**Mine-search drone: product brief**

**Who and why**
- Sappers clearing fields need to search ground without walking on it.
- The product is a six-rotor drone that carries a metal detector's search frame hanging beneath it.

**Search**
- Find metal-cased mines down to 0.5 m, with the frame flown up to 0.3 m above the soil.
- Cover a lane at least 0.65 m wide in one pass.
- Log each hit with its position. Count ground as searched only while the detector works.

**Flight**
- 24 minutes on one charge, at an average draw of 850 W.
- 22.2 V lithium packs, to suit the teams' chargers.
- Full thrust at least twice the take-off weight.
- Take-off mass at most 9 kg with everything aboard.
- At most 1.6 m across the turning propellers, for gaps between trees.

**Transport**
- Without propellers and search frame, the aircraft packs into a case of 650 x 450 x 600 mm inside.
- The search frame passes a 0.9 m opening flat.

**Landing and mishaps**
- Survive landings at 2 g.
- Landing gear lifts clear during the search, within 15 s, and holds either position without power.
- A snagged frame must come free before it pulls the aircraft down.
- A fault in one motor's supply must not stop the other motors.
- One action by hand, without tools, cuts all power.

**Use and service**
- Dry-weather field work, with dust and rough ground.
- A damaged arm can be changed without opening the body.
- The detector can be opened with its leads still connected.

**Volume**
- 20 a year.

---

**How far the loop must hang from the aircraft**

A mine 0.5 m deep under a frame 0.3 m up is 0.8 m from the loop, so the loop must be large. I take a square of 750 mm between pipe centres, 776 mm over the fittings. That spans the 0.65 m lane and passes the 0.9 m opening in one piece, so the frame can be cemented and needs no metal fastener.

The aircraft is itself a large piece of metal. If I treat the loop as a circle of 375 mm radius, its field on the axis is 8% of the centre value at 0.8 m, and 0.8% at 1.85 m. A loop fixed under the skids, 0.4 m below the arms, would put 32% on the hub. A rigid boom of 1.85 m would have to fold before each landing. So the frame hangs 1.85 m down on four cords and lies beside the aircraft when it lands.

The detector works by pulse induction, with one winding that sends and then listens. Two balanced coils would need a frame that never flexes, and plastic pipe flexes. Fifteen turns lie loose in 20 mm PVC conduit. Pipes, fittings and winding come to about 1 kg.

**Rotors, battery and the 24 minutes**

At 7.8 kg each rotor hovers at 7.8 x 9.81 / 6 = 12.8 N. I put 18-inch propellers on a radius of 480 mm, which leaves 23 mm between tips and makes 1,417 mm overall. With 15-inch propellers, hover power rises by about 457/381, from 932 to 1,120 W, and the flight drops to 21 minutes. With 20-inch ones at the same tip gap the span is 1,570 mm, only 30 mm inside the limit, and every arm grows. I keep those in reserve.

The pack is 22.2 V x 22 Ah = 488 Wh. I reckon with a cautious hover current of 42 A, or 932 W. With 30% held back that gives only 22 minutes, so the autopilot flies home at 20% of the charge, which gives 25. A 16 Ah pack saves about 0.7 kg but gives only about 21.

Full thrust is 30 N a rotor at 0.7 N m. A 340 rpm/V motor gives 0.028 N m per ampere, so it draws 25 A, which is its full rating. The 40 A controllers have room. Six motors draw 150 A for seconds, within the main plug's 180 A peak.

**Folding six arms without hanging the flight on a latch**

The fold pins stand 134 mm apart round the hub, and each arm reaches 393 mm beyond its pin. Folded sideways, an arm would lie across its neighbours' roots. They fold downwards instead.

Thrust makes 30 N x 346 mm = 10.4 N m about the pin. With the pin on top, a latch 45 mm away would carry 230 N in every full climb. I put the pin low, 15 mm under the arm's axis, so thrust presses the root against a solid bridge in the bracket with 300 to 450 N, depending on where it bears. The latch on top normally holds only the arm's weight. Its worst case is a snag that arrives before the rotor answers: 20 N x 217 mm plus 4 N x 346 mm is 5.7 N m, or 130 N at the hook.

Brackets, roots and latch seats are milled from 6061, and the latches from 7075. Four brackets have a bar below that stops the folded arm at 90 degrees. The other two sit above the legs' drives, so those arms come to rest on the legs at 77 degrees.

The arm is a sawn 6061 tube, 20 x 1 mm. At the sleeve's mouth it sees 30 x 314 / 270 = 35 N/mm2. Carbon would save about 130 g over six arms, which the mass limit doesn't need. The tube is bonded into the root and bolted, and the bolt's tip ends in the tube wall, so the bore stays free for the leads. The motor mounts are powder-printed nylon, because a tray, half a tube clamp and a lamp window in one piece would take many set-ups to mill. A 3 mm phenolic plate carries the motor. At 20 aircraft a year nothing justifies a mould.

**Legs that hold without power**

A 2 g landing puts about 80 N on each skid, 71 mm outboard of the leg's pivot: 5.7 N m. A servo would have to hold that through its gears. I use an M4 screw whose nut drives a fork on the leg. Its lead angle is 3.6 degrees, well below the friction angle of steel on brass, so it locks itself. The landing pushes 313 N along the screw, and a 12 mm collar passes it to a plastic bush at 6 N/mm2. The nut travels 22 mm, or 31 turns, which takes 9.4 s at 200 rpm. Lifting the leg needs at most 0.15 kg x 9.81 x 0.26 m = 0.4 N m, against the 0.5 N m I rate the drive for.

Struts are 16 x 1 mm tube. The skids are 10 x 1 mm. If one end lands first, 80 N x 159 mm gives 220 N/mm2, close to yield for 6061, so the skids are 7075.

**When the frame snags**

Each cord ends in an elastic loop of 0.3 N/mm. Lifting 1 kg off the ground at 1 m/s then loads each of four evenly shared cords with 11 N, or 15 N if the frame carries 0.6 kg more. The loops' clasps open at 20 N, and a coupling in the detector lead at 15 N. The lead hangs a tenth longer than its straight run, so it carries none of the frame's weight.

**Hub, wiring and service**

Two 2 mm plates lie 40 mm apart. The upper is laser-cut aluminium. The lower is a heavy-copper circuit board, which spreads the battery's current to six sockets, one for each controller. Each controller has its own fuse, and no fuse is common to all. Folding an arm draws 27 mm of each phase lead, which lies in waves above its controller. The rangefinder for height looks 25 degrees ahead, past the frame.

Brackets, leg drives and rail hangers go onto the lower plate first, then arms and electronics, then the upper plate and latches. Legs, detector, frame and battery follow, and the propellers and the main plug come last. Taking off one clip frees a fold pin, so with its leads unplugged and any cord freed, one arm comes off alone. The detector's lid stays on two rails while the box drops 120 mm on looped leads.

**Check against the brief**

- Depth of 0.5 m: to be tested.
- Lane: the loop is 750 mm wide; the width that it searches at full depth is to be tested. Frame through 0.9 m: met, 776 mm.
- Logging: provided for hits and their positions, but not yet met for counting searched ground. The coil's own spike tells the logger that the winding is whole, but not that the detector's receiving circuit still works; a check of that has to be worked out before ground may count as searched. To be tested.
- 24 minutes at 850 W: missed by my own sum, since the draw is 932 W. The time is enough at 7.8 kg: 488 x 0.8 / 932 gives 25 minutes. At the 8.3 kg of my tally the draw rises to about 1,020 W, which gives only 23, so the 20-inch propellers may be needed. To be weighed and tested. Would the buyer accept the higher draw?
- 22.2 V packs: met.
- Mass: 7.8 kg is the budget, and my tally of pieces runs nearer 8.3. Both are under 9 kg. To be weighed.
- Thrust: 180 N is 2.2 times the weight even at 8.3 kg. Propeller thrust to be tested.
- Span: met, 1,417 mm.
- Case: met, about 580 x 400 x 511 mm. The folded arms reach 99 mm past the skids, so the aircraft must lie on its side to be folded.
- 2 g landing: to be tested. The screw holds by calculation, with 40 N/mm2 in its core. The skid's 220 N/mm2 compares with a yield of about 500, but becomes 440 if one end takes the whole landing, so its wall has to be worked out for that. I haven't worked out the printed tees and drive cases either, which suffer most when one end lands first. The tee clears flat ground by only 4 mm.
- Landing gear: met by calculation, 9.4 s and self-locking; whether vibration lets the screw creep is to be tested. The skids rise from 309 to 78 mm below the arms.
- Snag: to be tested. Opening all four clasps at once takes about 152 N of the 180 N available at 8.3 kg. Clasps of 25 N would take 172 N, and leave too little to steer with. Whether those of 20 N stay shut in an uneven lift-off is to be tested.
- One motor's supply fault: separate fuses keep it to one branch; whether the others ride through the dip while a fuse blows is to be tested. The main plug and the current shunt remain common to all.
- Power cut: missed while the propellers turn. One plug on top cuts all power, but it sits inside their ring, so a guarded switch on the pilot's transmitter stops them before anyone reaches in. That switch acts through the autopilot. How to stop the motors if the autopilot hangs has to be worked out.
- Arm change: to be tested, since the lead plugs must be reached between the closed plates. Detector access: met.
- Dry weather and dust: to be tested. The box is vented, and the motor bearings have only their shields against dust. Rough ground: not shown, since a stone more than 4 mm high can strike a tee, which must be made strong enough for it.

The model below has no motor stop that works without the autopilot, and no check of the detector's receiving circuit. I hold back its release until it has both.

design.py (build123d, millimetres) builds the pieces and their assembly, and ends with product, the parts list, where each made piece names the folder of its shop programs. Its other words: bodies: what moves as one, the first standing still; joins: how the copies of a body hold; joints: a tree, each at 0 in the pose drawn; after: joints that move first; holds_by: the pair that keeps a setting, or hand, or load; lifted: off the floor for this move; stops: copies that meet at the end of a range; loops: pins that close a linkage; couples: gears, screws, belts and cables; followers: pushed along until they touch; springs: their two ends; cables: drawn only; order: each copy with the way it comes from, and how far; show: about six seconds of the product at work; stands: false if it is held, hung or bolted down; slack: loose by nature, but captive; along: threaded on before the wire is fixed; in_place: wound, tied or threaded where it sits; yearly: how many are made in a year; spec: the ratings, loads, sizes and flows of such a product; drives: what moves each axis; tools: tool points with their payload; balances: it walks, flies, swims or balances. Part 1 of 3:

FILE: design.py
"""Mine-search hexacopter: six folding arms, two retracting legs, and a pulse-induction search coil on four cords."""

import math

from build123d import *


# ---------------------------------------------------------------- pose
DROP = 1850  # arm axes to the search coil; the aircraft's heights count from the arm axes
COIL_SWING = 40
COIL_TWIST = -2
BLADE_ANGLE = -15

# ---------------------------------------------------------------- M3 hardware
M3, M3_CLOSE, M3_CLEAR, M3_HEAD = 3, 3.2, 3.4, 5.5
TAP_HOLE = 9  # depth of the blind tapped holes
PIN_PRESS, PIN_PLAY, LEAD_IN = 0.02, 0.03, 0.5  # reamed seats of the pins, and the chamfer of their mouths and of the forks
INSERT_D, INSERT_L, INSERT_HOLE = 4, 5.7, 7.5  # heat-set insert and the depth of its hole
PILOT = 2.3  # for ST2.9 screws in nylon
TAPE = 1  # double-sided foam tape under the controllers

# ---------------------------------------------------------------- hub
ARM_COUNT = 6
ARM_STEP = 360 / ARM_COUNT
HUB_R, HUB_CORNER = 140, 24  # the plates' edge at each arm, and half its width
PLATE_T, PLATE_GAP = 2, 40
LOW, HIGH = -PLATE_GAP / 2, PLATE_GAP / 2  # inner faces of the plates
UNDER, DECK = LOW - PLATE_T, HIGH + PLATE_T  # their outer faces
SPACER_AT = [(125, -30), (125, 30)]  # in each bay between two arms
VENT_R, VENT_L, VENT_W, PLUG_WINDOW = 76, 48, 26, 36  # windows in the upper plate, over the screws and plugs of the lower
WAY_Y, WAY_L, WAY_W = 36, 26, 14  # cable ways down to the detector

# ---------------------------------------------------------------- arm fold and latch
FOLD_X, FOLD_Z, FOLD_RANGE = 134, -15, 90
HINGE_PIN, PIN_END_PLAY, PIN_LIP = 4, 0.1, 1.25  # of fold and latch, with a DIN 6799 clip at each end
CLIP_T, CLIP_GROOVE, GROOVE_W = 0.6, 3.2, 0.65
BRACKET_X, BRACKET_W, BRACKET_PLAY = 121, 38, 0.2
BRACKET_SCREWS = [(125, -16), (125, 16)]
BRACKET_WINDOW_Z = 8  # the leads pass under the bridge that takes the thrust
BRACKET_EYE, BRACKET_EYE_AT = 9, (131, 0)
ROOT_X, ROOT_W, ROOT_LOW, ROOT_HIGH = 128, 24, -19.5, 13
LUG_W, LUG_TOP = 8, 32
SLEEVE_D, SLEEVE_END, SLEEVE_DEPTH, LEAD_BORE = 25, 166, 28, 15
TUBE_BOLT_X, TUBE_BOLT_L = 154, 6  # its tip stands in the tube's wall, and leaves the bore to the leads
STOP_X = FOLD_X - FOLD_Z - SLEEVE_D / 2  # the folded sleeve lies on a bar across the bracket's tail, 22 below the pin
TAIL_X, TAIL_LOW, STOP_H, TAIL_PLAY = 130, -41, 8, 0.5
LATCH_X, LATCH_Z, LATCH_TAIL, LATCH_BOSS, LATCH_H, LATCH_RADIUS = 122, 30, 15, 3, 7.5, 1.6  # the pivot lies in line with the pull on the hook
HOOK_PLAY, HOOK_DEPTH = 0.15, 3.5
SEAT_DOWELS, DOWEL_D, DOWEL_L, DOWEL_HOLE = [(132, -15.5), (132, 15.5)], 3, 10, 6  # from the seat into the bracket: they fix the hook's play
HOOK, THROAT = HUB_R + HOOK_PLAY - LATCH_X, LUG_TOP - LATCH_Z
SEAT_T, SEAT_EAR, SEAT_EAR_L, SEAT_CHAMFER, SEAT_PLAY = 4, 3.9, 8, 1.5, 0.1
PIVOT_H = LATCH_Z - DECK - SEAT_T
CHIN_X, CHIN = 4.8, PIVOT_H - 0.1  # the shut latch lies on the lug; with the arm folded it drops 1.2 degrees more, and its chin rests on the seat
LATCH_SIDE = [(-LATCH_TAIL, 0), (-5, 0), (-2.5, -LATCH_BOSS), (0, -CHIN), (CHIN_X, -CHIN), (CHIN_X, THROAT), (HOOK, THROAT), (HOOK, THROAT - HOOK_DEPTH), (HOOK + 2, THROAT - HOOK_DEPTH),
              (HOOK + 8, LATCH_H - 3), (HOOK + 5, LATCH_H), (-LATCH_TAIL, LATCH_H)]
SEAT_W = LUG_W + 2 * (SEAT_PLAY + SEAT_EAR)
SEAT_FOOT = [(-17, 6), (-5, 9), (-1.5, 20), (14, 20), (14, 7), (5.5, 7)]  # half of its outline; two toes beside the lug keep it from tipping
LATCH_RANGE = math.degrees(math.asin(PIVOT_H / LATCH_TAIL))
SPRING_X, SPRING_D, SPRING_WIRE, SPRING_FREE, SPRING_SEAT = 113, 4, 0.5, 12, 5  # 4 N at the finger to start, 7 N fully open
SPRING_POCKET = 2.5
SPRING_FOOT, SPRING_HEAD = DECK + SEAT_T - SPRING_POCKET, LATCH_Z + SPRING_POCKET

# ---------------------------------------------------------------- arm and motor mount
MOTOR_R = 480
TUBE_D, TUBE_WALL, TUBE_SEAT = 20, 1, 20.1  # wall and glued seat
TUBE_START, RIDGE_TOP = SLEEVE_END - SLEEVE_DEPTH, TUBE_D / 2 - TUBE_WALL + TUBE_BOLT_L
MOUNT_X, TRAY_X, MOUNT_TIP = 360, 440, 527
TUBE_END, SOCKET_PLAY = 450, 0.3  # the tube ends in a closed socket of the tray
BUSH_BORE, BUSH_L = 12.6, 10  # lines the root's way for the leads
CLAMP_W, CLAMP_GAP, CAP_TOP, EAR_D, EAR_T = 27, 1, 17, 9, 5
CAP_SCREWS = [(x, y) for x in (372, 428) for y in (-15, 15)]
PEG_X, PEG_D, PEG_HOLE = 400, 4.8, 5  # a peg of the cap in the tube keeps the motor upright
TRAY_W, TRAY_LOW, TRAY_TOP, TRAY_WALL = 48, -15, 12, 2
TRAY_SHOULDER, TRAY_NOSE, NOSE_W = 454, 503, 22
MOTOR_PLATE_T = 3
PLATE_SCREWS = [(451, -15), (451, 15), (511, -12), (511, 12)]
PHASE_X, PHASE_SLOT = 459.5, (6, 14)  # the phase leads rise through the plate
LAMP_X, LAMP_Z, LAMP_L, LAMP_H = 476, -3, 34, 10
LAMP_RUN, LAMP_NOTCH = -4, 3  # height of the lamp's lead, and the notch that it passes as the lamp slides in
COLLAR_X, COLLAR_L, COLLAR_D, COLLAR_EAR_Y, STIRRUP_Z = 351, 14, 27, 17, -30
CORD_ARMS = (1, 2, 4, 5)
CORD_D, CORD_HOLE, KNOT_D, STIRRUP_T = 2.5, 3.5, 7, 4
KNOT_Z = STIRRUP_Z + STIRRUP_T + math.sqrt(KNOT_D ** 2 - CORD_HOLE ** 2) / 2

# ---------------------------------------------------------------- motor, a 5008 outrunner as sold; heights from its foot
MOTOR_Z = TRAY_TOP + MOTOR_PLATE_T
FOOT_D, FOOT_T, FOOT_PCD = 36, 6, 25
STATOR_SEAT, STATOR_SHOULDER, BASE_H = 18, 21, 23
STATOR_D, STATOR_Z, STACK, TEETH, COIL_END = 50, 13, 8, 12, 2.5
MAGNETS, AIR_GAP = 14, 0.3
BELL_D, RING_BORE, RING_Z, RING_TOP = 56, 54, 12, 27
BELL_UNDER, BELL_RIM, BELL_TOP, BELL_NOSE = 25, 28, 30, 6.5
BOSS_D, PROP_Z = 20, 43
SPOKES, SPOKE_W, WINDOW_IN, WINDOW_OUT = 5, 6, 12.5, 24.5
SHAFT_D, SHAFT_LOW, SHAFT_TOP = 4, -2, 48  # its top is the propeller's pilot
SHAFT_COLLAR, SHAFT_OPENING = 7, 11  # the clip under the foot, and the room that it needs
PROP_D, PROP_PITCH, PROP_HUB_D, PROP_HUB_T = 457, 140, 26, 10  # 18 x 5.5 inch
PROP_SCREW_R = 6  # two M3, 12 mm apart
BLADE = [(9, 16, 7), (25, 23, 5), (45, 34, 3.5), (72, 42, 3), (105, 41, 2.5), (145, 34, 2), (185, 25, 1.5), (212, 17, 1.2), (PROP_D / 2, 6, 1)]  # radius, chord, thickness
AEROFOIL = [(-0.5, 0.1), (-0.2, 0.45), (0.1, 0.62), (0.38, 0.5), (0.5, 0), (0.38, -0.33), (0.1, -0.35), (-0.2, -0.22), (-0.5, -0.1)]  # in chords and thicknesses
SPINNER_D, SPINNER_H, SPINNER_RIM, SPINNER_TIP, SPINNER_SEAT, SPINNER_BORE = 24, 16, 5, 4, 3, 6  # its counterbores

# ---------------------------------------------------------------- legs
LEG_X, LEG_Z, SPLAY, LEG_L, LEG_RANGE = 118, -48, 16, 259, 70
STRUT_D, STRUT_WALL, STRUT_TOP = 16, 1, -24
SKID_D, SKID_L, SKID_CAP_D, SKID_CAP_L, SKID_CAP_END = 10, 390, 24, 26, 5
TEE_D, TEE_H, TEE_L, TEE_SKID_D, TEE_WEB = 22, 38, 56, 16, 6
STRUT_L, SKID_SEAT = LEG_L + STRUT_TOP - TEE_SKID_D / 2, 10.2  # room for the glue
TEE_BOLT_Z, TEE_GRIP = 32, 24.5
SOCKET_W, SOCKET_TOP, SOCKET_END, SOCKET_BORE = 22, -20, -50, 16.25
STRUT_PIN, STRUT_PIN_Z = 3, -41
# the retract's inside
NECK_W, NECK_T, LEG_PIN, LEG_PIN_L = 14, 16, 5, 26
PIVOT_BUSH, THRUST_BUSH = (LEG_PIN, 7, 5, 11, 0.5), (8, 10, 5.5, 15, 0.8)  # flanged plain bushes: bore, outside, length, flange, lead-in
BUSH_T, BUSH_PLAY, BUSH_FLOAT = 1, 0.05, 0.1  # their flange, their running play, and the end float at each
PIVOT_SEAT_Y = NECK_T / 2 + BUSH_FLOAT + BUSH_T
FORK_LEAN, FORK_W, FORK_L, FORK_GAP, FORK_FLOOR, FORK_SLOT = 25, 11, 24, 8.4, 5, 4.05
SCREW_Z, SCREW_D, SCREW_LEAD = -33, 4, 0.7
SCREW_ARM = SCREW_Z - LEG_Z
FORK_ROOT = SCREW_ARM - FORK_SLOT / 2 - 0.5
NUT_DOWN = LEG_X + SCREW_ARM * math.tan(math.radians(FORK_LEAN))
NUT_UP = LEG_X + SCREW_ARM * math.tan(math.radians(FORK_LEAN - LEG_RANGE))
NUT_D, NUT_W, NUT_PIN, NUT_L, NUT_OVERRUN = 9, 8, 4, 22, 1.2  # the trunnion meets its stops before the guides end
GEAR_X, HUB_X, SCREW_TIP_X, SCREW_TIP_D = 73, 77, 133.5, 2.8
THRUST_X, THRUST_D, THRUST_W = 87, 12, 3  # the screw's collar, between two flanged bushes: a landing at 2 g presses it with 6 N/mm2
HUB_D, JOURNAL_END = THRUST_BUSH[0] - BUSH_PLAY, THRUST_X + THRUST_W + THRUST_BUSH[2]
THRUST_SEATS, THREAD_START = (THRUST_X - BUSH_T - BUSH_PLAY, THRUST_X + THRUST_W + BUSH_T + BUSH_PLAY), JOURNAL_END + 1.5
GEAR_SHAFT, DRIVE_GRUB_X, DRIVE_BORE_DEPTH = 3, 80, 7
CASE_X, CASE_END, CASE_W, CASE_INSIDE, CASE_WALL_X, CASE_LOW, CASE_EAR_T = 49, 136, 26, 16.6, JOURNAL_END, -49, 8
CASE_SHOULDER_X, FORK_STOP_R, STOP_RELIEF_R = 129, 17, 6  # the fork's stop reaches so far from the pivot, and both stops begin so far
CASE_BOLTS, NUT_POCKET = [(58, -44.5), (84, -44.5)], 1.5
CASE_SCREW_AT = (60, 9)
SWITCH_L, SWITCH_H, SWITCH_T, SWITCH_BELOW, SWITCH_PITCH = 12.8, 6.5, 5.8, 1.5, 6.5
SWITCH_TOP, PLUNGER_X, PLUNGER_D, TAG, TAG_PITCH = SWITCH_H - SWITCH_BELOW, -1.5, 1.6, (0.5, 3.5, 1.2), 5.08
LEVER_HINGE, LEVER_L, LEVER_T, LEVER_W, LEVER_LIFT = (-5.4, 5.3), 10.8, 0.3, 3.2, 12.5
LEVER_PRESSED, LEVER_RANGE, SWITCH_TILT = 9, 10.5, 8  # degrees; the switch trips at 7.5, and its case leans away from the trunnion
DOWN_SWITCH_R, UP_SWITCH_R = 11, 19  # from the leg's pivot to the levers' tips

# ---------------------------------------------------------------- battery and avionics
BATTERY = (200, 90, 60)
BATTERY_PAD, PAD_Y = (190, 22, 2), 29
STRAP_X, STRAP_W, STRAP_T, STRAP_SLOT = 62, 20, 1.5, 4
STRAP_Y = BATTERY[1] / 2 + STRAP_T / 2
FENCE_X, FENCE, FENCE_LEAD, FENCE_SCREWS = BATTERY[0] / 2 + 0.5, (4, 64, 23), (2.5, 6), [(109, -28), (109, 28)]
MAIN_Y, MAIN_PITCH, MAIN_SCREW_X, MAIN_BODY, MAIN_DEPTH = -75, 11, 16, (22, 11), 10  # XT90 panel socket
MAIN_POST_L = 35  # it stands on the power plate, and the upper plate lifts off over it
MAST_Y, MAST_H, MAST_D, MAST_BORE, MAST_SPIGOT = 92, 64, 14, 8, 12  # behind the battery
MAST_SCREW_X, MAST_FOOT_W, MAST_FOOT_T = 14, 22, 5
GNSS_D, GNSS_H = 56, 16
AUTOPILOT, AUTOPILOT_PAD = (58, 40, 24), 3
ESC_R, ESC, PHASE_PITCH = 100, (25, 68, 9), 7
MODULE_R, REGULATOR = 58, (18, 34, 9)
AUTOPILOT_REGULATOR_X, AUTOPILOT_REGULATOR = 41, (14, 22, 9)
XT60, XT60_PITCH, XT60_R, XT60_Y = (16, 8, 12), 7.2, 62, 8  # one for each controller, two in a bay
SOCKET_BAYS, REGULATOR_BAYS, RADIO_BAY, FRONT_BAY = (1, 3, 5), (0, 2), 3, 4
REGULATOR_SOCKET_AT, LAMP_SOCKET_AT, AUTOPILOT_SOCKET_AT, SENSE_SOCKET_AT = (77, 8), (92, 0), (74, 0), (-27, -35)
PLUG_GRIP = 0.04  # the XT plugs and the knob sit tight
TERMINAL_HOLE = 4.5  # plated, for the battery's leads and the XT60 pins
RIM_R, RADIO, AERIAL_L = 123, (10, 26, 32), 138
SMA_D, SMA_PITCH, SMA_L, SMA_DEPTH = 6.35, 0.706, 9, 4.5  # SMA bulkhead, 1/4-36: its nut holds the radio, and the aerial seats on its end
RANGER, RANGER_AT, RANGER_TILT, WEDGE_H = (16, 42, 15), (88, -48), 25, 5.5
LEG_DRIVER = (36, 22, 6)
RECEIVER, RECEIVER_Z, TIE_Z = (36, 22, 48), -51, -32

# ---------------------------------------------------------------- detector
RAIL_X, RAIL_Z, RAIL_D, RAIL_WALL, RAIL_L = 30, -33, 10, 1, 180  # 10 mm rails at 60 mm centres
HANGER_Y, HANGER_T, HANGER_W, PINCH_Z = 72, 8, 15, -42
BOX_W, BOX_L, BOX_TOP, BOX_LOW, BOX_WALL, BOX_CORNER = 80, 210, -49, -135, 2, 5
FLOOR_Z, BOSS_H = BOX_LOW + BOX_WALL, 9
POD, POD_H, POD_AT = 28, 24, (-54, -91)  # carries the coil's socket
M12, M12_BODY, M12_FACE, M12_TAIL, M12_REACH, M12_L = 12, 16, 10, 13, 8.5, 55  # M12 A-coded socket in an M16 x 1.5 body, and its screwed plug
LID_SCREW_Y, LID_SCREW_Z, LID_LUG = (-40, 80), -55, 9  # from the sides: the box comes down, and its lid stays on the rails
LID_LUG_X = BOX_W / 2 - BOX_WALL - 0.1
PANEL, PANEL_Z, PANEL_WINDOW = (68, 76, 2), -94, (48, 54)
PANEL_SCREWS = [(x, z) for x in (-29, 29) for z in (-33, 33)]
POT_BUSH = 7  # M7 x 0.75
BOARD, BOARD_AT = (45, 64, 1.6), (0, -58)
BOARD_HOLES = [(x, y) for x in (-18.5, 18.5) for y in (-28, 28)]
BOARD_PLUGS = {"supply": (-4, 21), "signal": (8, 21), "coil": (-17.5, -9), "threshold": (6, -21)}
TRIMMER_AT, TRIMMER_Z, TRIMMER_HOLE = (17.5, -14), 2.5, 6  # the coarse threshold is set through the box's side
LOGGER, LOGGER_AT = (56, 85, 1.6), (0, 48)
LOGGER_HOLES = [(x, y) for x in (-24.5, 24.5) for y in (-39, 19)]  # Raspberry Pi, 49 x 58
CAMERA, CAMERA_AT, LENS_D = (25, 24, 4), (0, -12), 8

# ---------------------------------------------------------------- search coil
COIL_SIDE = 750
PIPE_D, PIPE_WALL = 20, 1.5  # 20 mm conduit
FITTING_D, FITTING_BORE, FITTING_STOP, FITTING_DEPTH = 26, 20.2, 16, 19  # sockets for 20 mm conduit, their depth
WINDING_D = 9.5  # a loose bundle of 15 wires of 0.5 mm2, joined in series
STUB_LEAN, STUB_L = 22, 36
EYE_Y, EYE_L, EYE_Z, EYE_HOLE, EYE_T = 328, 12, 18, 5, 3
LINK_R, LINK_L, LINK_WIRE, CLASP_D, CLASP_L = 4.5, 30, 2.5, 5, 12
LEAD_D = 4.5
BREAKAWAY_D, BREAKAWAY_L, BREAKAWAY_NOSE = 9, 24, (6, 7)  # each half of the lead's in-line coupling
NIPPLE_D, NIPPLE_H, NIPPLE_BORE, GRIP_L = 13, 18, 8, 14
BAND_W = 24
COIL_HALF = COIL_SIDE / 2
FLIGHT_Z = DROP + FITTING_D / 2
NIPPLE_IN = FITTING_STOP * (1 - math.sqrt(0.5))  # middle of the elbow's bend, from its corner
WINDING_Z = WINDING_D / 2 - (PIPE_D / 2 - PIPE_WALL)
LINK_Z = EYE_Z + EYE_HOLE / 2 + math.sqrt((LINK_R - LINK_WIRE / 2) ** 2 - (EYE_T / 2) ** 2)
LINK_TOP, HITCH_H = LINK_Z + LINK_L + LINK_R, 9

ON = (Align.CENTER, Align.CENTER, Align.MIN)
BELOW = (Align.CENTER, Align.CENTER, Align.MAX)
ALONG_X, ALONG_Y = (0, 90, 0), (90, 0, 0)


# ================================================================ standard parts
def make_cap_screw(length):
    """ISO 4762 M3."""
    with BuildPart() as screw:
        Cylinder(M3_HEAD / 2, M3, align=ON)
        Cylinder(M3 / 2, length, align=BELOW)
        with BuildSketch(Plane.XY.offset(M3)):
            RegularPolygon(1.25, 6, major_radius=False)
        extrude(amount=-1.6, mode=Mode.SUBTRACT)
    return screw.part


def make_button_screw(length):
    """ISO 7380 M3."""
    with BuildPart() as screw:
        with BuildSketch(Plane.XZ):
            with BuildLine():
                Polyline((1.2, 1.65), (0, 1.65), (0, -length), (M3 / 2, -length), (M3 / 2, 0), (2.85, 0), (2.85, 0.25))
                RadiusArc((2.85, 0.25), (1.2, 1.65), -3.2)
            make_face()
        revolve(axis=Axis.Z)
        with BuildSketch(Plane.XY.offset(1.65)):
            RegularPolygon(1, 6, major_radius=False)
        extrude(amount=-1.1, mode=Mode.SUBTRACT)
    return screw.part


def make_tapping_screw(d, length):
    with BuildPart() as screw:
        with BuildSketch(Plane.XZ):
            Polygon((0, -length), (0.1 * d, -length), (d / 2, 0.8 * d - length), (d / 2, 0), (0.95 * d, 0), (0.95 * d, 0.48 * d), (0.62 * d, 0.83 * d), (0, 0.83 * d), align=None)
        revolve(axis=Axis.Z)
        with Locations((0, 0, 0.83 * d)):
            Box(d, 0.2 * d, 0.45 * d, align=BELOW, mode=Mode.SUBTRACT)
            Box(0.2 * d, d, 0.45 * d, align=BELOW, mode=Mode.SUBTRACT)
    return screw.part


def make_grub_screw(d, length):
    with BuildPart() as screw:
        Cylinder(d / 2, length, align=BELOW)
        chamfer(screw.edges().sort_by(Axis.Z)[0], 0.12 * d)
        with BuildSketch():
            RegularPolygon(d / 4, 6, major_radius=False)
        extrude(amount=-0.4 * length, mode=Mode.SUBTRACT)
    return screw.part


def make_nut(d, flats, height, collar=0):
    with BuildPart() as nut:
        with BuildSketch():
            RegularPolygon(flats / 2, 6, major_radius=False)
        extrude(amount=height)
        if collar:
            Cylinder(flats / 2 - 0.15, height + collar, align=ON)
        Hole(d / 2)
    return nut.part


def make_sleeve(outside, bore, length):
    """Shims, spacers and lengths of tube."""
    with BuildPart() as sleeve:
        Cylinder(outside / 2, length, align=ON)
        Hole(bore / 2)
    return sleeve.part


def make_insert():
    with BuildPart() as insert:
        Cylinder(INSERT_D / 2, INSERT_L, align=BELOW)
        Hole(M3 / 2)
    return insert.part


def make_dowel(d, length):
    with BuildPart() as dowel:
        Cylinder(d / 2, length, align=ON)
        chamfer(dowel.edges().filter_by(GeomType.CIRCLE), d / 10)
    return dowel.part


def make_circlip():
    with BuildPart() as clip:
        with BuildSketch():
            Circle(3.5)
            Circle(CLIP_GROOVE / 2, mode=Mode.SUBTRACT)
            Polygon((0, -1.35), (4, -1.6), (4, 1.6), (0, 1.35), align=None, mode=Mode.SUBTRACT)
        extrude(amount=CLIP_T)
    return clip.part


def make_flanged_bush(bore, outside, length, flange, lead_in):
    """Origin under the flange."""
    with BuildPart() as bush:
        with Locations((0, 0, BUSH_T - length)):
            Cylinder(outside / 2, length, align=ON)
        chamfer(bush.edges().filter_by(GeomType.CIRCLE).sort_by(Axis.Z)[0], lead_in, lead_in * math.tan(math.radians(30)), reference=bush.faces().filter_by(GeomType.CYLINDER)[0])
        Cylinder(flange / 2, BUSH_T, align=ON)
        Hole(bore / 2)
        rims = bush.edges().filter_by(GeomType.CIRCLE).group_by(Axis.Z)[-1].sort_by(SortBy.RADIUS)
        chamfer(rims[0], 0.3 * BUSH_T)
        fillet(rims[-1], 0.2 * BUSH_T)
    return bush.part


def make_case(size, corner=2, edge=1):
    """A bought module in its case or sleeve."""
    with BuildPart() as case:
        with BuildSketch():
            RectangleRounded(size[0], size[1], corner)
        extrude(amount=size[2])
        if edge:
            fillet(case.edges().group_by(Axis.Z)[-1], edge)
    return case.part


# ================================================================ hub
def power_socket_place(k):
    """The XT60 of the k-th controller, in its own bay or the one before."""
    bay, side = (k, -1) if k in SOCKET_BAYS else (k - 1, 1)
    return Rot(0, 0, ARM_STEP * (bay + 0.5)) * Pos(XT60_R, side * XT60_Y)


def hub_outline(notch_x, notch_w):
    """Both plates: a corner at each arm, notched for its root."""
    with BuildSketch() as outline:
        Polygon(*[Vector(HUB_R, y).rotate(Axis.Z, ARM_STEP * k) for k in range(ARM_COUNT) for y in (-HUB_CORNER, HUB_CORNER)], align=None)
        fillet(outline.vertices(), 6)
        with PolarLocations(HUB_R, ARM_COUNT):
            RectangleRounded(2 * (HUB_R - notch_x), notch_w, 1.75, mode=Mode.SUBTRACT)
        with PolarLocations(0, ARM_COUNT), Locations(*BRACKET_SCREWS):
            Circle(M3_CLEAR / 2, mode=Mode.SUBTRACT)
        with PolarLocations(0, ARM_COUNT, start_angle=ARM_STEP / 2), Locations(*SPACER_AT):
            Circle(M3_CLEAR / 2, mode=Mode.SUBTRACT)
    return outline.sketch


def make_power_plate():
    """The lower plate is the heavy-copper distribution board."""
    with BuildPart() as plate:
        with BuildSketch():
            add(hub_outline(ROOT_X, ROOT_W + 1))
            with Locations(*[Rot(0, 0, ARM_STEP * k) * Pos(TAIL_X - TAIL_PLAY, 0) for k in CORD_ARMS]):  # for the brackets' tails
                RectangleRounded(HUB_CORNER, BRACKET_W + 4 * TAIL_PLAY, 1, align=(Align.MIN, Align.CENTER), mode=Mode.SUBTRACT)
            with GridLocations(2 * RAIL_X, 2 * HANGER_Y, 2, 2):
                Circle(M3_CLEAR / 2, mode=Mode.SUBTRACT)
            with GridLocations(2 * CASE_SCREW_AT[0], 2 * CASE_SCREW_AT[1], 2, 2):
                Circle(M3_CLEAR / 2, mode=Mode.SUBTRACT)
            with GridLocations(0, 2 * WAY_Y, 1, 2):
                SlotOverall(WAY_L, WAY_W, mode=Mode.SUBTRACT)
            with PolarLocations(RIM_R, 1, start_angle=ARM_STEP * (RADIO_BAY + 0.5)):
                Circle(3.25, mode=Mode.SUBTRACT)  # SMA bulkhead
            with Locations((0, MAIN_Y)), GridLocations(2 * MAIN_SCREW_X, 0, 2, 1):
                Circle(M3_CLEAR / 2, mode=Mode.SUBTRACT)
            with Locations((0, MAIN_Y)), GridLocations(MAIN_PITCH, 0, 2, 1):
                Circle(TERMINAL_HOLE / 2, mode=Mode.SUBTRACT)
            with Locations(*[power_socket_place(k) for k in range(ARM_COUNT)]), GridLocations(XT60_PITCH, 0, 2, 1):
                Circle(TERMINAL_HOLE / 2, mode=Mode.SUBTRACT)
        extrude(amount=PLATE_T)
    return plate.part


def make_upper_plate():
    with BuildPart() as plate:
        with BuildSketch():
            add(hub_outline(ROOT_X - 0.5, LUG_W + 2))
            Circle(PLUG_WINDOW / 2, mode=Mode.SUBTRACT)
            with PolarLocations(0, ARM_COUNT), Locations(*SEAT_DOWELS):
                Circle(DOWEL_D / 2 + 0.5, mode=Mode.SUBTRACT)
            with PolarLocations(0, 2), Locations(*FENCE_SCREWS):
                Circle(M3_CLEAR / 2, mode=Mode.SUBTRACT)
            with PolarLocations(VENT_R, ARM_COUNT):
                RectangleRounded(VENT_L, VENT_W, 6, mode=Mode.SUBTRACT)
            with GridLocations(2 * STRAP_X, 2 * STRAP_Y, 2, 2):
                SlotOverall(STRAP_W + STRAP_SLOT, STRAP_SLOT, mode=Mode.SUBTRACT)
            with Locations((0, MAIN_Y)):
                RectangleRounded(MAIN_BODY[0] + 0.6, MAIN_BODY[1] + 0.6, 2, mode=Mode.SUBTRACT)
                with GridLocations(2 * MAIN_SCREW_X, 0, 2, 1):
                    Circle(M3_CLEAR / 2, mode=Mode.SUBTRACT)
            with Locations((0, MAST_Y)):
                Circle(MAST_SPIGOT / 2 + 0.25, mode=Mode.SUBTRACT)
                with GridLocations(2 * MAST_SCREW_X, 0, 2, 1):
                    Circle(M3_CLEAR / 2, mode=Mode.SUBTRACT)
        extrude(amount=PLATE_T)
    return plate.part


def make_bracket(tail):
    """Two cheeks between the plates; the arm's thrust bears on the bridge that joins them. Origin on the fold pin."""
    gap, low = ROOT_W + BRACKET_PLAY, TAIL_LOW if tail else LOW
    window_low = TAIL_LOW + STOP_H if tail else TAIL_LOW
    with BuildPart() as bracket:
        with BuildSketch(Plane.YZ.offset(BRACKET_X - FOLD_X)):
            with Locations((0, HIGH - FOLD_Z)):
                RectangleRounded(BRACKET_W, HIGH - low, 1, align=(Align.CENTER, Align.MAX))
            with Locations((0, BRACKET_WINDOW_Z - FOLD_Z)):
                RectangleRounded(gap, BRACKET_WINDOW_Z - window_low, 4.5, align=(Align.CENTER, Align.MAX), mode=Mode.SUBTRACT)
        extrude(amount=HUB_R - BRACKET_X)
        with Locations((ROOT_X - FOLD_X, 0, 0)):
            Box(HUB_R, gap, PLATE_GAP, align=(Align.MIN, Align.CENTER, Align.MIN), mode=Mode.SUBTRACT)
        if tail:
            with Locations((STOP_X - FOLD_X, 0, 0)):
                Box(HUB_R, gap, PLATE_GAP, align=(Align.MIN, Align.CENTER, Align.MAX), mode=Mode.SUBTRACT)
            with Locations((TAIL_X - FOLD_X, 0, LOW - FOLD_Z)):
                Box(HUB_R, BRACKET_W, PLATE_GAP, align=(Align.MAX, Align.CENTER, Align.MAX), mode=Mode.SUBTRACT)
        chamfer([e for e in bracket.edges().group_by(Axis.X)[-1] if abs(e.center().Y) < gap / 2 + 0.01], LEAD_IN)
        with Locations(Plane((0, BRACKET_W / 2, 0), z_dir=(0, 1, 0))):
            CounterSinkHole((HINGE_PIN + PIN_PLAY) / 2, HINGE_PIN / 2 + LEAD_IN, counter_sink_angle=90)
        with Locations(Plane.XZ), Locations((BRACKET_EYE_AT[0] - FOLD_X, BRACKET_EYE_AT[1] - FOLD_Z)):
            Hole(BRACKET_EYE / 2)
        for z, align in ((LOW, ON), (HIGH, BELOW)):
            with Locations(*[(x - FOLD_X, y, z - FOLD_Z) for x, y in BRACKET_SCREWS]):
                Cylinder(M3 / 2, TAP_HOLE, align=align, mode=Mode.SUBTRACT)
        with Locations(*[(x - FOLD_X, y, HIGH - FOLD_Z) for x, y in SEAT_DOWELS]):
            CounterSinkHole((DOWEL_D + PIN_PLAY) / 2, DOWEL_D / 2 + LEAD_IN, DOWEL_HOLE, 90)
    return bracket.part


def make_root_bracket():
    """Its tail reaches through the power plate, and stops the folded arm."""
    return make_bracket(True)


def make_leg_bracket():
    """Over a retract, where the folded arm rests on the leg."""
    return make_bracket(False)


def make_arm_root():
    """A sleeve for the tube, with the pin's eye below and the latch's lug above. Origin on the arm's axis, at the root's back."""
    head, length, eaves = HUB_R - ROOT_X, SLEEVE_END - ROOT_X, SLEEVE_D / 2 * math.sqrt(0.5)
    with BuildPart() as root:
        with BuildSketch(Plane.YZ) as face:
            with Locations((0, ROOT_LOW)):
                Rectangle(ROOT_W, ROOT_HIGH - ROOT_LOW, align=(Align.CENTER, Align.MIN))
            Rectangle(LUG_W, LUG_TOP, align=(Align.CENTER, Align.MIN))
            fillet([v for v in face.vertices() if abs(v.Y - ROOT_HIGH) < 0.01 and abs(v.X) < LUG_W], 5.5)
            fillet([v for v in face.vertices() if abs(v.X) > ROOT_W / 2 - 0.01], 2)
        extrude(amount=head)
        with BuildSketch(Plane.YZ.offset(head)):
            Circle(SLEEVE_D / 2)
            Rectangle(ROOT_W, SLEEVE_D, mode=Mode.INTERSECT)  # flats, to pass between the cheeks
            with Locations((0, eaves)):
                Trapezoid(2 * eaves, RIDGE_TOP - eaves, 45, align=(Align.CENTER, Align.MIN))  # a ridge, for the bolt's thread
        extrude(amount=length - head)
        with Locations(Plane.YZ.offset(length)):
            CounterBoreHole(LEAD_BORE / 2, TUBE_SEAT / 2, SLEEVE_DEPTH)
        chamfer(root.faces().sort_by(Axis.X)[-1].inner_wires().edges(), 0.4)
        chamfer(root.faces().sort_by(Axis.X)[0].inner_wires().edges(), 1)  # spares the leads
        with Locations(Plane((FOLD_X - ROOT_X, ROOT_W / 2, FOLD_Z), z_dir=(0, 1, 0))):
            CounterSinkHole((HINGE_PIN + PIN_PLAY) / 2, HINGE_PIN / 2 + LEAD_IN, counter_sink_angle=90)
        with Locations((TUBE_BOLT_X - ROOT_X, 0, RIDGE_TOP)):
            Hole(M3 / 2, TUBE_BOLT_L)
    return root.part


def make_latch_seat():
    """Origin on the upper plate, under the latch's pivot."""
    pivot = LATCH_Z - DECK
    with BuildPart() as seat:
        with BuildSketch() as foot:
            Polygon(*[(x, -y) for x, y in SEAT_FOOT], *SEAT_FOOT[::-1], align=None)
            fillet(foot.vertices(), 3.2)
            with Locations(*[(x - LATCH_X, y) for x, y in BRACKET_SCREWS]):
                Circle(M3_CLEAR / 2, mode=Mode.SUBTRACT)
            with Locations(*[(x - LATCH_X, y) for x, y in SEAT_DOWELS]):
                Circle((DOWEL_D - PIN_PRESS) / 2, mode=Mode.SUBTRACT)
        extrude(amount=SEAT_T)
        with GridLocations(0, SEAT_W - SEAT_EAR, 1, 2):
            Box(SEAT_EAR_L, SEAT_EAR, pivot + SEAT_EAR_L / 2, align=ON)
        chamfer(seat.edges().group_by(Axis.Z)[-1].filter_by(Axis.Y), SEAT_CHAMFER)
        chamfer([e for e in seat.edges().group_by(Axis.Z)[-1].filter_by(Axis.X) if abs(e.center().Y) < LUG_W / 2 + 1], LEAD_IN)
        with Locations(Plane((0, SEAT_W / 2, pivot), z_dir=(0, 1, 0))):
            CounterSinkHole((HINGE_PIN + PIN_PLAY) / 2, HINGE_PIN / 2 + LEAD_IN, counter_sink_angle=90)
        with Locations((SPRING_X - LATCH_X, 0, SPRING_FOOT - DECK)):
            Cylinder(SPRING_SEAT / 2, SEAT_T, align=ON, mode=Mode.SUBTRACT)
    return seat.part


def make_latch():
    """A rocker: the hook drops behind the root's lug, and its sloping nose lets the rising arm snap in. Origin on the pivot."""
    with BuildPart() as latch:
        with BuildSketch(Plane.XZ) as side:
            Polygon(*LATCH_SIDE, align=None)
            fillet([v for v in side.vertices() if v.Y > THROAT + 1 or abs(v.X) <= 5 and v.Y > -CHIN + 0.1], LATCH_RADIUS)
            with Locations((HOOK - LATCH_RADIUS, THROAT)):
                Circle(LATCH_RADIUS, mode=Mode.SUBTRACT)  # clears the lug's corner
            with Locations((SPRING_X - LATCH_X, LATCH_H + LATCH_RADIUS - 0.4)), GridLocations(3, 0, 3, 1):
                Circle(LATCH_RADIUS, mode=Mode.SUBTRACT)  # grip for the finger
        extrude(amount=LUG_W / 2, both=True)
        with Locations(Plane((0, LUG_W / 2, 0), z_dir=(0, 1, 0))):
            CounterSinkHole((HINGE_PIN + PIN_PLAY) / 2, HINGE_PIN / 2 + LEAD_IN, counter_sink_angle=90)
        with Locations((SPRING_X - LATCH_X, 0, SPRING_HEAD - LATCH_Z)):
            Cylinder(SPRING_SEAT / 2, SPRING_POCKET, align=BELOW, mode=Mode.SUBTRACT)
    return latch.part


def make_latch_spring():
    return make_sleeve(SPRING_D, SPRING_D - 2 * SPRING_WIRE, SPRING_HEAD - SPRING_FOOT)


def hinge_pin(across):
    """Hardened and ground, with a clip's groove on each side of what it passes through. Origin in its middle."""
    with BuildPart() as pin:
        Cylinder(HINGE_PIN / 2, across + 2 * (PIN_END_PLAY + GROOVE_W + PIN_LIP))
        chamfer(pin.edges().filter_by(GeomType.CIRCLE), 0.3)
        with BuildSketch(Plane.XZ), Locations((CLIP_GROOVE / 2, 0)), GridLocations(0, across + 2 * PIN_END_PLAY + GROOVE_W, 1, 2):
            Rectangle(1, GROOVE_W, align=(Align.MIN, Align.CENTER))
        revolve(axis=Axis.Z, mode=Mode.SUBTRACT)
    return pin.part


def make_fold_pin():
    return hinge_pin(BRACKET_W)


def make_latch_pin():
    return hinge_pin(SEAT_W)


# ================================================================ arm
def cross_drilled(d, wall, length, *heights):
    with BuildPart() as tube:
        Cylinder(d / 2, length, align=ON)
        Hole(d / 2 - wall)
        with Locations(Plane.XZ), Locations(*[(0, z) for z in heights]):
            Hole(M3_CLOSE / 2)
    return tube.part


def make_arm_tube():
    with BuildPart() as tube:
        add(make_sleeve(TUBE_D, TUBE_D - 2 * TUBE_WALL, TUBE_END - TUBE_START))
        for x, d in ((TUBE_BOLT_X, M3_CLOSE), (PEG_X, PEG_HOLE)):
            with Locations(Plane.YZ), Locations((0, x - TUBE_START)):
                Cylinder(d / 2, TUBE_D, align=BELOW, mode=Mode.SUBTRACT)
    return tube.part


def from_motor(points):
    return [(x - MOTOR_R, y) for x, y in points]


def tray_outline():
    half = [(TRAY_X, CLAMP_W / 2 + 2), (TRAY_SHOULDER - 6, TRAY_W / 2 - 4), (TRAY_SHOULDER + 2, TRAY_W / 2), (TRAY_NOSE, TRAY_W / 2), (MOUNT_TIP - 4, NOSE_W / 2), (MOUNT_TIP, NOSE_W / 2 - 6)]
    with BuildSketch() as outline:
        Polygon(*from_motor([(x, -y) for x, y in half] + half[::-1]), align=None)
    return outline.sketch


def make_mount_shell():
    """The lower half of the tube clamp, and the tray under the motor. Origin where the arm's and motor's axes cross."""
    start, tray = MOUNT_X - MOTOR_R, TRAY_X - MOTOR_R
    with BuildPart() as shell:
        extrude(Pos(0, 0, TRAY_LOW) * tray_outline(), TRAY_TOP - TRAY_LOW)
        chamfer([e for e in shell.edges().group_by(Axis.Z)[0] if e.center().X > tray + 1], 3)
        with BuildSketch(Plane.XY.offset(TRAY_LOW + TRAY_WALL + 1)):
            add(tray_outline())
            offset(amount=-TRAY_WALL, kind=Kind.INTERSECTION)
        extrude(amount=TRAY_TOP - TRAY_LOW, mode=Mode.SUBTRACT)
        with BuildSketch(Plane.YZ.offset(start)) as cradle:
            with Locations((0, TRAY_LOW)):
                Rectangle(CLAMP_W, -TRAY_LOW - CLAMP_GAP / 2, align=(Align.CENTER, Align.MIN))
            chamfer(cradle.vertices().group_by(Axis.Y)[0], 6)
        extrude(amount=tray - start)
        with Locations((tray, 0, TRAY_TOP)):
            Box(TUBE_END + TRAY_WALL - TRAY_X, CLAMP_W, TRAY_TOP - TRAY_LOW - TRAY_WALL, align=(Align.MIN, Align.CENTER, Align.MAX))
        with Locations(Pos(0, 0, -CLAMP_GAP / 2)), Locations(*from_motor(CAP_SCREWS)):
            Cylinder(EAR_D / 2, INSERT_HOLE + 1.5, align=BELOW)
            Hole(INSERT_D / 2, INSERT_HOLE)
        with Locations(Pos(0, 0, TRAY_TOP)), Locations(*from_motor(PLATE_SCREWS)):
            Cylinder(4.2, TRAY_TOP - TRAY_LOW - TRAY_WALL - 1, align=BELOW)
            Hole(INSERT_D / 2, INSERT_HOLE)
        with BuildSketch(Plane.YZ.offset(tray)):
            Circle(TUBE_D / 2)
        extrude(amount=start - tray, mode=Mode.SUBTRACT)
        with Locations(Plane.YZ.offset(tray)):
            Cylinder((TUBE_D + SOCKET_PLAY) / 2, TUBE_END - TRAY_X, align=ON, mode=Mode.SUBTRACT)
            Cylinder(LEAD_BORE / 2, TUBE_END + TRAY_WALL - TRAY_X, align=ON, mode=Mode.SUBTRACT)
        with BuildSketch(Plane.XZ), Locations((LAMP_X - MOTOR_R, LAMP_Z)):
            RectangleRounded(LAMP_L + 0.3, LAMP_H + 0.3, 2)
        extrude(amount=TRAY_W, both=True, mode=Mode.SUBTRACT)
        with BuildSketch(Plane.XZ), Locations((LAMP_X - LAMP_L / 2 - MOTOR_R, LAMP_RUN)):
            SlotOverall(2 * LAMP_NOTCH, LAMP_NOTCH)
        extrude(amount=-TRAY_W, mode=Mode.SUBTRACT)
    return shell.part


def make_mount_cap():
    start, length = MOUNT_X - MOTOR_R, TRAY_X - MOUNT_X - 0.3
    with BuildPart() as cap:
        with BuildSketch(Plane.YZ.offset(start)) as section:
            with Locations((0, CLAMP_GAP / 2)):
                Rectangle(CLAMP_W, CAP_TOP - CLAMP_GAP / 2, align=(Align.CENTER, Align.MIN))
            chamfer(section.vertices().group_by(Axis.Y)[-1], 5)
        extrude(amount=length)
        chamfer([e for e in cap.edges().filter_by(Plane.YZ) if e.center().Z > CAP_TOP - 4], 2)
        with Locations(Pos(0, 0, CLAMP_GAP / 2)), Locations(*from_motor(CAP_SCREWS)):
            Cylinder(EAR_D / 2, EAR_T, align=ON)
            Hole(M3_CLEAR / 2)
            with Locations((0, 0, EAR_T)):
                Cylinder(M3_HEAD / 2 + 0.4, CAP_TOP, align=ON, mode=Mode.SUBTRACT)
        with Locations(Plane.YZ):
            Hole(TUBE_D / 2, 2 * MOTOR_R)
        with Locations((PEG_X - MOTOR_R, 0, TUBE_D / 2 - TUBE_WALL - 0.5)):
            Cylinder(PEG_D / 2, 3, align=ON)
    return cap.part


def make_motor_plate():
    with BuildPart() as plate:
        with BuildSketch() as outline:
            add(tray_outline())
            with Locations((TRAY_X + 1 - MOTOR_R, 0)):
                Rectangle(MOUNT_TIP - TRAY_X - 8, 2 * TRAY_W, align=(Align.MIN, Align.CENTER), mode=Mode.INTERSECT)
            fillet(outline.vertices(), 4)
            Circle(SHAFT_OPENING / 2, mode=Mode.SUBTRACT)
            with PolarLocations(FOOT_PCD / 2, 4, start_angle=45):
                Circle(M3_CLEAR / 2, mode=Mode.SUBTRACT)
            with Locations(*from_motor(PLATE_SCREWS)):
                Circle(M3_CLEAR / 2, mode=Mode.SUBTRACT)
            with Locations((PHASE_X - MOTOR_R, 0)):
                SlotOverall(PHASE_SLOT[1], PHASE_SLOT[0], rotation=90, mode=Mode.SUBTRACT)
        extrude(amount=MOTOR_PLATE_T)
    return plate.part


def make_lamp():
    with BuildPart() as lamp:
        with BuildSketch(Plane.XZ):
            RectangleRounded(LAMP_L, LAMP_H, 2)
        extrude(amount=TRAY_W / 2 + 1, both=True)
        chamfer(lamp.edges().filter_by(Plane.XZ), 0.8)
    return lamp.part


def make_cord_collar():
    """A slit collar with a stirrup; the cord's knot lies in the stirrup's window."""
    with BuildPart() as collar:
        with BuildSketch(Plane.YZ) as face:
            Circle(COLLAR_D / 2)
            RectangleRounded(COLLAR_EAR_Y + 4.5, 2 * EAR_T, 1.5, align=(Align.MIN, Align.CENTER))
            RectangleRounded(16, -STIRRUP_Z, 4, align=(Align.CENTER, Align.MAX))
            with Locations((0, STIRRUP_Z + STIRRUP_T)):
                RectangleRounded(9, 10, 2, align=(Align.CENTER, Align.MIN), mode=Mode.SUBTRACT)
            Circle(TUBE_D / 2, mode=Mode.SUBTRACT)
            Rectangle(COLLAR_D, 1.5, align=(Align.MIN, Align.CENTER), mode=Mode.SUBTRACT)
        extrude(amount=COLLAR_L / 2, both=True)
        with Locations((0, COLLAR_EAR_Y)):
            Hole(M3_CLEAR / 2)
        with Locations((0, 0, STIRRUP_Z)):
            Cylinder(CORD_HOLE / 2, STIRRUP_T + 1, align=ON, mode=Mode.SUBTRACT)
    return collar.part


def make_stopper_knot():
    with BuildPart() as knot:
        Sphere(KNOT_D / 2)
        Hole(CORD_D / 2)
    return knot.part


# ================================================================ motor, bought complete and balanced; its two bearings are left undrawn
def make_motor_base():
    with BuildPart() as base:
        with BuildSketch(Plane.XZ):
            Polygon((0, 0), (FOOT_D / 2, 0), (FOOT_D / 2, FOOT_T - 1), (FOOT_D / 2 - 1, FOOT_T), (STATOR_SHOULDER / 2, FOOT_T), (STATOR_SHOULDER / 2, STATOR_Z), (STATOR_SEAT / 2, STATOR_Z),
                    (STATOR_SEAT / 2, BASE_H - 0.5), (STATOR_SEAT / 2 - 0.5, BASE_H), (0, BASE_H), align=None)
        revolve(axis=Axis.Z)
        Hole((SHAFT_D + BUSH_PLAY) / 2)
        with PolarLocations(FOOT_PCD / 2, 4, start_angle=45):
            Hole(M3 / 2)
    return base.part


def make_stator_core():
    with BuildPart() as core:
        with BuildSketch():
            Circle(STATOR_D / 2)
            Circle(STATOR_D / 2 - 1.5, mode=Mode.SUBTRACT)
            with PolarLocations(STATOR_D / 2, TEETH, start_angle=180 / TEETH):
                Rectangle(5, 2, mode=Mode.SUBTRACT)
            Circle(STATOR_SEAT / 2 + 3.5)
            with PolarLocations(0, TEETH):
                Rectangle(STATOR_D / 2 - 1, 3, align=(Align.MIN, Align.CENTER))
            Circle(STATOR_SEAT / 2 + 0.02, mode=Mode.SUBTRACT)
        extrude(amount=STACK)
    return core.part


def make_stator_winding():
    with BuildPart() as coil:
        for r, width, over in ((13, 6.2, COIL_END - 0.5), (22.8, 10, COIL_END)):
            with BuildSketch(Plane.YZ.offset(r)), Locations((0, STACK / 2)):
                RectangleRounded(width, STACK + 2 * over, 2.5)
        loft()
        Box(STATOR_D, 3, STACK, align=(Align.MIN, Align.CENTER, Align.MIN), mode=Mode.SUBTRACT)
    with BuildPart() as winding:
        with PolarLocations(0, TEETH):
            add(coil.part)
        with BuildSketch(Plane.XY.offset(-1.8)):  # the links from coil to coil
            Circle(14.5)
            Circle(12.6, mode=Mode.SUBTRACT)
        extrude(amount=1.3)
    return winding.part


def make_magnet_ring():
    with BuildPart() as ring:
        Cylinder(BELL_D / 2, RING_TOP - RING_Z, align=ON)
        Hole(RING_BORE / 2 + 0.02)
        with BuildSketch(Plane.XY.offset(STATOR_Z - RING_Z)):
            with PolarLocations(STATOR_D / 2 + 1, MAGNETS):
                Rectangle(4, 9)
            Circle(RING_BORE / 2 + 0.5, mode=Mode.INTERSECT)
            Circle(STATOR_D / 2 + AIR_GAP, mode=Mode.SUBTRACT)
        extrude(amount=STACK)
    return ring.part


def make_motor_bell():
    nose = BASE_H + BUSH_PLAY
    with BuildPart() as bell:
        with BuildSketch(Plane.XZ):
            Polygon((0, nose), (BELL_NOSE / 2, nose), (BELL_NOSE / 2, BELL_UNDER), (RING_BORE / 2 - 0.3, BELL_UNDER), (RING_BORE / 2, BELL_UNDER + 0.3), (RING_BORE / 2, RING_TOP), (BELL_D / 2, RING_TOP), (BELL_D / 2, BELL_RIM),
                    (BOSS_D / 2, BELL_TOP), (BOSS_D / 2, PROP_Z - 0.5), (BOSS_D / 2 - 0.5, PROP_Z), (0, PROP_Z), align=None)
        revolve(axis=Axis.Z)
        with BuildSketch() as windows:
            Circle(WINDOW_OUT)
            Circle(WINDOW_IN, mode=Mode.SUBTRACT)
            with PolarLocations(0, SPOKES, start_angle=180 / SPOKES):
                Rectangle(BELL_D, SPOKE_W, align=(Align.MIN, Align.CENTER), mode=Mode.SUBTRACT)
            fillet(windows.vertices(), 3)
        extrude(amount=PROP_Z, mode=Mode.SUBTRACT)
        with Locations((0, 0, SHAFT_LOW)):
            Cylinder(SHAFT_D / 2, SHAFT_TOP - SHAFT_LOW, align=ON)
        chamfer(bell.edges().group_by(Axis.Z)[-1], 0.3)
        with Locations((0, 0, -BUSH_PLAY)):
            Cylinder(SHAFT_COLLAR / 2, 1, align=BELOW)
        with Locations((0, 0, PROP_Z)), GridLocations(2 * PROP_SCREW_R, 0, 2, 1):
            Cylinder(M3 / 2, TAP_HOLE, align=BELOW, mode=Mode.SUBTRACT)
    return bell.part


def make_anticlockwise_propeller():
    """It lifts when it turns anticlockwise, seen from above."""
    sections = []
    for r, chord, thick in BLADE:
        twist = min(math.degrees(math.atan(PROP_PITCH / (2 * math.pi * r))), r / 2)
        plane = Plane((r, 0, PROP_HUB_T / 2), x_dir=Vector(0, 1, 0).rotate(Axis.X, twist), z_dir=(1, 0, 0))
        points = [plane.from_local_coords((u * chord, v * thick)) for u, v in AEROFOIL]
        sections.append(Wire([Edge.make_spline(points, parameters=list(range(len(points)))), Edge.make_line(points[-1], points[0])]))
    with BuildPart() as propeller:
        Cylinder(PROP_HUB_D / 2, PROP_HUB_T, align=ON)
        with PolarLocations(0, 2):
            add(Solid.make_loft(sections))
        Hole(SHAFT_D / 2 + 0.03)
        with GridLocations(2 * PROP_SCREW_R, 0, 2, 1):
            Hole(M3_CLOSE / 2)
    return propeller.part


def make_clockwise_propeller():
    with BuildPart() as propeller:
        add(mirror(make_anticlockwise_propeller(), Plane.XZ, mode=Mode.PRIVATE))
    return propeller.part


def make_spinner():
    with BuildPart() as spinner:
        with BuildSketch(Plane.XZ):
            with BuildLine():
                Polyline((SPINNER_TIP / 2, SPINNER_H), (0, SPINNER_H), (0, 0), (SPINNER_D / 2, 0), (SPINNER_D / 2, SPINNER_RIM))
                RadiusArc((SPINNER_D / 2, SPINNER_RIM), (SPINNER_TIP / 2, SPINNER_H), -SPINNER_D)
            make_face()
        revolve(axis=Axis.Z)
        with Locations((0, 0, SPINNER_H)), GridLocations(2 * PROP_SCREW_R, 0, 2, 1):
            CounterBoreHole(M3_CLEAR / 2, SPINNER_BORE / 2, SPINNER_H - SPINNER_SEAT)
    return spinner.part


# ================================================================ retract and leg
def flank(turn, width, reach):
    """A place on the inner flank of the trunnion's neck or fork, turned about the leg's pivot."""
    return Pos(LEG_X, 0, LEG_Z) * Rot(0, turn, 0) * Pos(-width / 2, 0, reach)


def lever_place(pressed):
    return Pos(*LEVER_HINGE) * Rot(0, 0, LEVER_LIFT - pressed)


def switch_place(turn, width, reach):
    """An end switch on the left wall, whose lever that flank presses as it meets its stop."""
    side, tip = math.copysign(1, reach), lever_place(LEVER_PRESSED) * Pos(LEVER_L, LEVER_T / 2)
    wall = Plane((0, (CASE_INSIDE - SWITCH_T) / 2, 0), x_dir=(0, 0, side), z_dir=(0, side, 0))
    return flank(turn, width, reach) * wall.location * Rot(0, 0, SWITCH_TILT) * Pos(-tip.position)


NECK_DOWN, FORK_UP = (-SPLAY, NECK_W), (FORK_LEAN - LEG_RANGE, FORK_W)

SWITCHES = [switch_place(*NECK_DOWN, -DOWN_SWITCH_R), switch_place(*FORK_UP, UP_SWITCH_R)]


def make_retract_case(side):
    """One half of the retract's case. Side 1 carries the end switches; on side -1 a solid wedge stops the neck with the leg down, and the fork with it up. Origin on the leg's pivot."""
    inner, centre = CASE_INSIDE / 2, Pos(-LEG_X, 0, -LEG_Z)
    across = Plane(centre.position, x_dir=(1, 0, 0), z_dir=(0, -1, 0))
    shaft = Plane(centre.position + Vector(0, 0, SCREW_Z), x_dir=(0, 1, 0), z_dir=(1, 0, 0))
    stops = [flank(*FORK_UP, FORK_STOP_R), flank(*FORK_UP, STOP_RELIEF_R), flank(*NECK_DOWN, -STOP_RELIEF_R), flank(*NECK_DOWN, 2 * SOCKET_TOP)]
    wedge = [(CASE_WALL_X, stops[0].position.Z), *[(stop.position.X, stop.position.Z) for stop in stops]]
    back = [(CASE_WALL_X, SCREW_Z - 7), (88, SCREW_Z - 14), (88, -80)] if side > 0 else wedge
    with BuildPart() as case:
        with BuildSketch(across) as outline:
            Polygon((CASE_X, UNDER), (CASE_X, CASE_LOW), (90, CASE_LOW), (101, -70), (122, -63), (CASE_END, -50), (CASE_END, UNDER - 3), (CASE_SHOULDER_X, UNDER - 2), (CASE_SHOULDER_X, UNDER), align=None)
            fillet([v for v in outline.vertices() if v.Y < SCREW_Z], 4)
        extrude(amount=-side * CASE_W / 2)
        with BuildSketch(across):  # room for the fork and the switches
            Polygon((CASE_WALL_X, UNDER), *back, (CASE_END, -80), (CASE_END, SCREW_Z - 4.5), (SCREW_TIP_X, SCREW_Z - 4.5), (SCREW_TIP_X, UNDER), align=None)
        extrude(amount=-side * inner, mode=Mode.SUBTRACT)
        with BuildSketch(across), Locations(((NUT_DOWN + NUT_UP) / 2, SCREW_Z)):  # guide for the nut
            SlotCenterToCenter(NUT_DOWN - NUT_UP + 2 * NUT_OVERRUN, NUT_PIN + 0.3)
        extrude(amount=-side * (NUT_L / 2 + 0.3), mode=Mode.SUBTRACT)
        with BuildSketch(shaft.offset(GEAR_X)):
            Rectangle(10.2, 12.2)
        extrude(amount=CASE_X - GEAR_X, mode=Mode.SUBTRACT)
        for d, start, end in ((4.6, GEAR_X, HUB_X), (THRUST_BUSH[1] + 0.1, GEAR_X + 2.5, CASE_WALL_X), (THRUST_BUSH[3] + 0.3, *THRUST_SEATS), (SCREW_TIP_D + 0.3, CASE_WALL_X, CASE_END)):
            with Locations(shaft.offset(start)):
                Cylinder(d / 2, end - start, align=ON, mode=Mode.SUBTRACT)
        ear_x, ear_y = BRACKET_SCREWS[1]
        with Locations(centre * Pos(ear_x - 2, side * ear_y, UNDER)):
            Box(12, 8, CASE_EAR_T, align=BELOW)
            with Locations((2, 0, 0)):
                Hole(M3_CLEAR / 2)
        with Locations(centre * Pos(CASE_SCREW_AT[0], side * CASE_SCREW_AT[1], UNDER)):
            Hole(INSERT_D / 2, INSERT_HOLE)
        with Locations(across), Locations(*CASE_BOLTS):
            Hole(M3_CLEAR / 2)
        with Locations(Plane((0, side * inner, 0), z_dir=(0, -side, 0))):  # seat of the pivot's bush
            CounterBoreHole((PIVOT_BUSH[1] - PIN_PRESS) / 2, PIVOT_BUSH[3] / 2 + 0.2, PIVOT_SEAT_Y - inner)
        if side > 0:
            with Locations(*[centre * place for place in SWITCHES]), GridLocations(SWITCH_PITCH, 0, 2, 1):
                Cylinder(0.95, SWITCH_T)
        else:
            with BuildSketch(across.offset(CASE_W / 2)), Locations(*CASE_BOLTS):
                RegularPolygon(2.9, 6, major_radius=False)
            extrude(amount=-NUT_POCKET, mode=Mode.SUBTRACT)
    return case.part


def make_left_retract_case():
    return make_retract_case(1)


def make_right_retract_case():
    return make_retract_case(-1)


def make_trunnion_blank():
    """The trunnion's side view, at the socket's width."""
    lean = -(FORK_LEAN + SPLAY)
    with BuildPart() as blank:
        with BuildSketch(Plane.XZ) as side:
            Circle(NECK_W / 2)
            Rectangle(NECK_W, -SOCKET_TOP, align=(Align.CENTER, Align.MAX))
            with Locations(Rot(0, 0, lean)):
                RectangleRounded(FORK_W, FORK_L, 1, align=(Align.CENTER, Align.MIN))
            fillet([v for v in side.vertices() if 0 < v.X and -5 < v.Y < 3 and abs(Vector(v).rotate(Axis.Z, -lean).X - FORK_W / 2) < 0.01], 4.5)
            Polygon((-NECK_W / 2, SOCKET_TOP + 2), (-SOCKET_W / 2, SOCKET_TOP - 2), (-SOCKET_W / 2, SOCKET_END), (SOCKET_W / 2, SOCKET_END), (SOCKET_W / 2, SOCKET_TOP - 2), (NECK_W / 2, SOCKET_TOP + 2), align=None)
            fillet([v for v in side.vertices() if abs(v.Y - SOCKET_TOP - 2) < 0.01], 4.5)
        extrude(amount=SOCKET_W / 2, both=True)
    return blank.part


def make_trunnion():
    """The strut's socket, and the fork that the drive nut pushes. Origin on the pivot, the leg along -z."""
    with BuildPart() as trunnion:
        add(make_trunnion_blank())
        with BuildSketch(Plane.XZ), Locations(Rot(0, 0, -FORK_LEAN - SPLAY) * Pos(0, FORK_ROOT)):
            SlotOverall(FORK_L, FORK_SLOT, rotation=90, align=(Align.MIN, Align.CENTER))
        extrude(amount=SOCKET_W / 2, both=True, mode=Mode.SUBTRACT)
        with Locations((0, 0, SOCKET_TOP)), GridLocations(0, NECK_T + SOCKET_W, 1, 2):
            Box(3 * FORK_L, SOCKET_W, 3 * FORK_L, align=ON, mode=Mode.SUBTRACT)
        with Locations((0, 0, FORK_FLOOR)):
            Box(3 * FORK_L, FORK_GAP, FORK_L, align=ON, mode=Mode.SUBTRACT)
        with Locations((0, 0, SOCKET_END)):
            Cylinder(SOCKET_BORE / 2, STRUT_TOP - SOCKET_END, align=ON, mode=Mode.SUBTRACT)
        with Locations(Plane.XZ):
            Hole((LEG_PIN - PIN_PRESS) / 2)
            with Locations((0, STRUT_PIN_Z)):
                Hole((STRUT_PIN - PIN_PRESS) / 2)
    return trunnion.part


def make_lead_screw():
    """M4, self-locking, with a thrust collar between two journals. Origin at the hub's end that takes the motor's shaft."""
    collar, shoulder, tip, length = (x - HUB_X for x in (THRUST_X, JOURNAL_END, SCREW_TIP_X - 1, CASE_END))
    with BuildPart() as screw:
        with BuildSketch(Plane.XZ):
            Polygon((0, 0), (HUB_D / 2, 0), (HUB_D / 2, collar), (THRUST_D / 2, collar), (THRUST_D / 2, collar + THRUST_W), (HUB_D / 2, collar + THRUST_W), (HUB_D / 2, shoulder - LEAD_IN), (HUB_D / 2 - LEAD_IN, shoulder),
                    (SCREW_D / 2, shoulder), (SCREW_D / 2, tip - 0.6), (SCREW_TIP_D / 2, tip), (SCREW_TIP_D / 2, length), (0, length), align=None)
        revolve(axis=Axis.Z)
        Cylinder(GEAR_SHAFT / 2, DRIVE_BORE_DEPTH, align=ON, mode=Mode.SUBTRACT)
        with Locations(Plane.XZ), Locations((0, DRIVE_GRUB_X - HUB_X)):
            Cylinder(1.25, HUB_D, align=BELOW, mode=Mode.SUBTRACT)
    return screw.part


def make_drive_nut():
    """A barrel that is tapped across; its ends run in the fork and in the case's guides."""
    with BuildPart() as nut:
        Cylinder(NUT_PIN / 2, NUT_L)
        chamfer(nut.edges().filter_by(GeomType.CIRCLE), 0.3)
        Cylinder(NUT_D / 2, NUT_W)
        with Locations(Plane.YZ):
            Hole(SCREW_D / 2)
    return nut.part
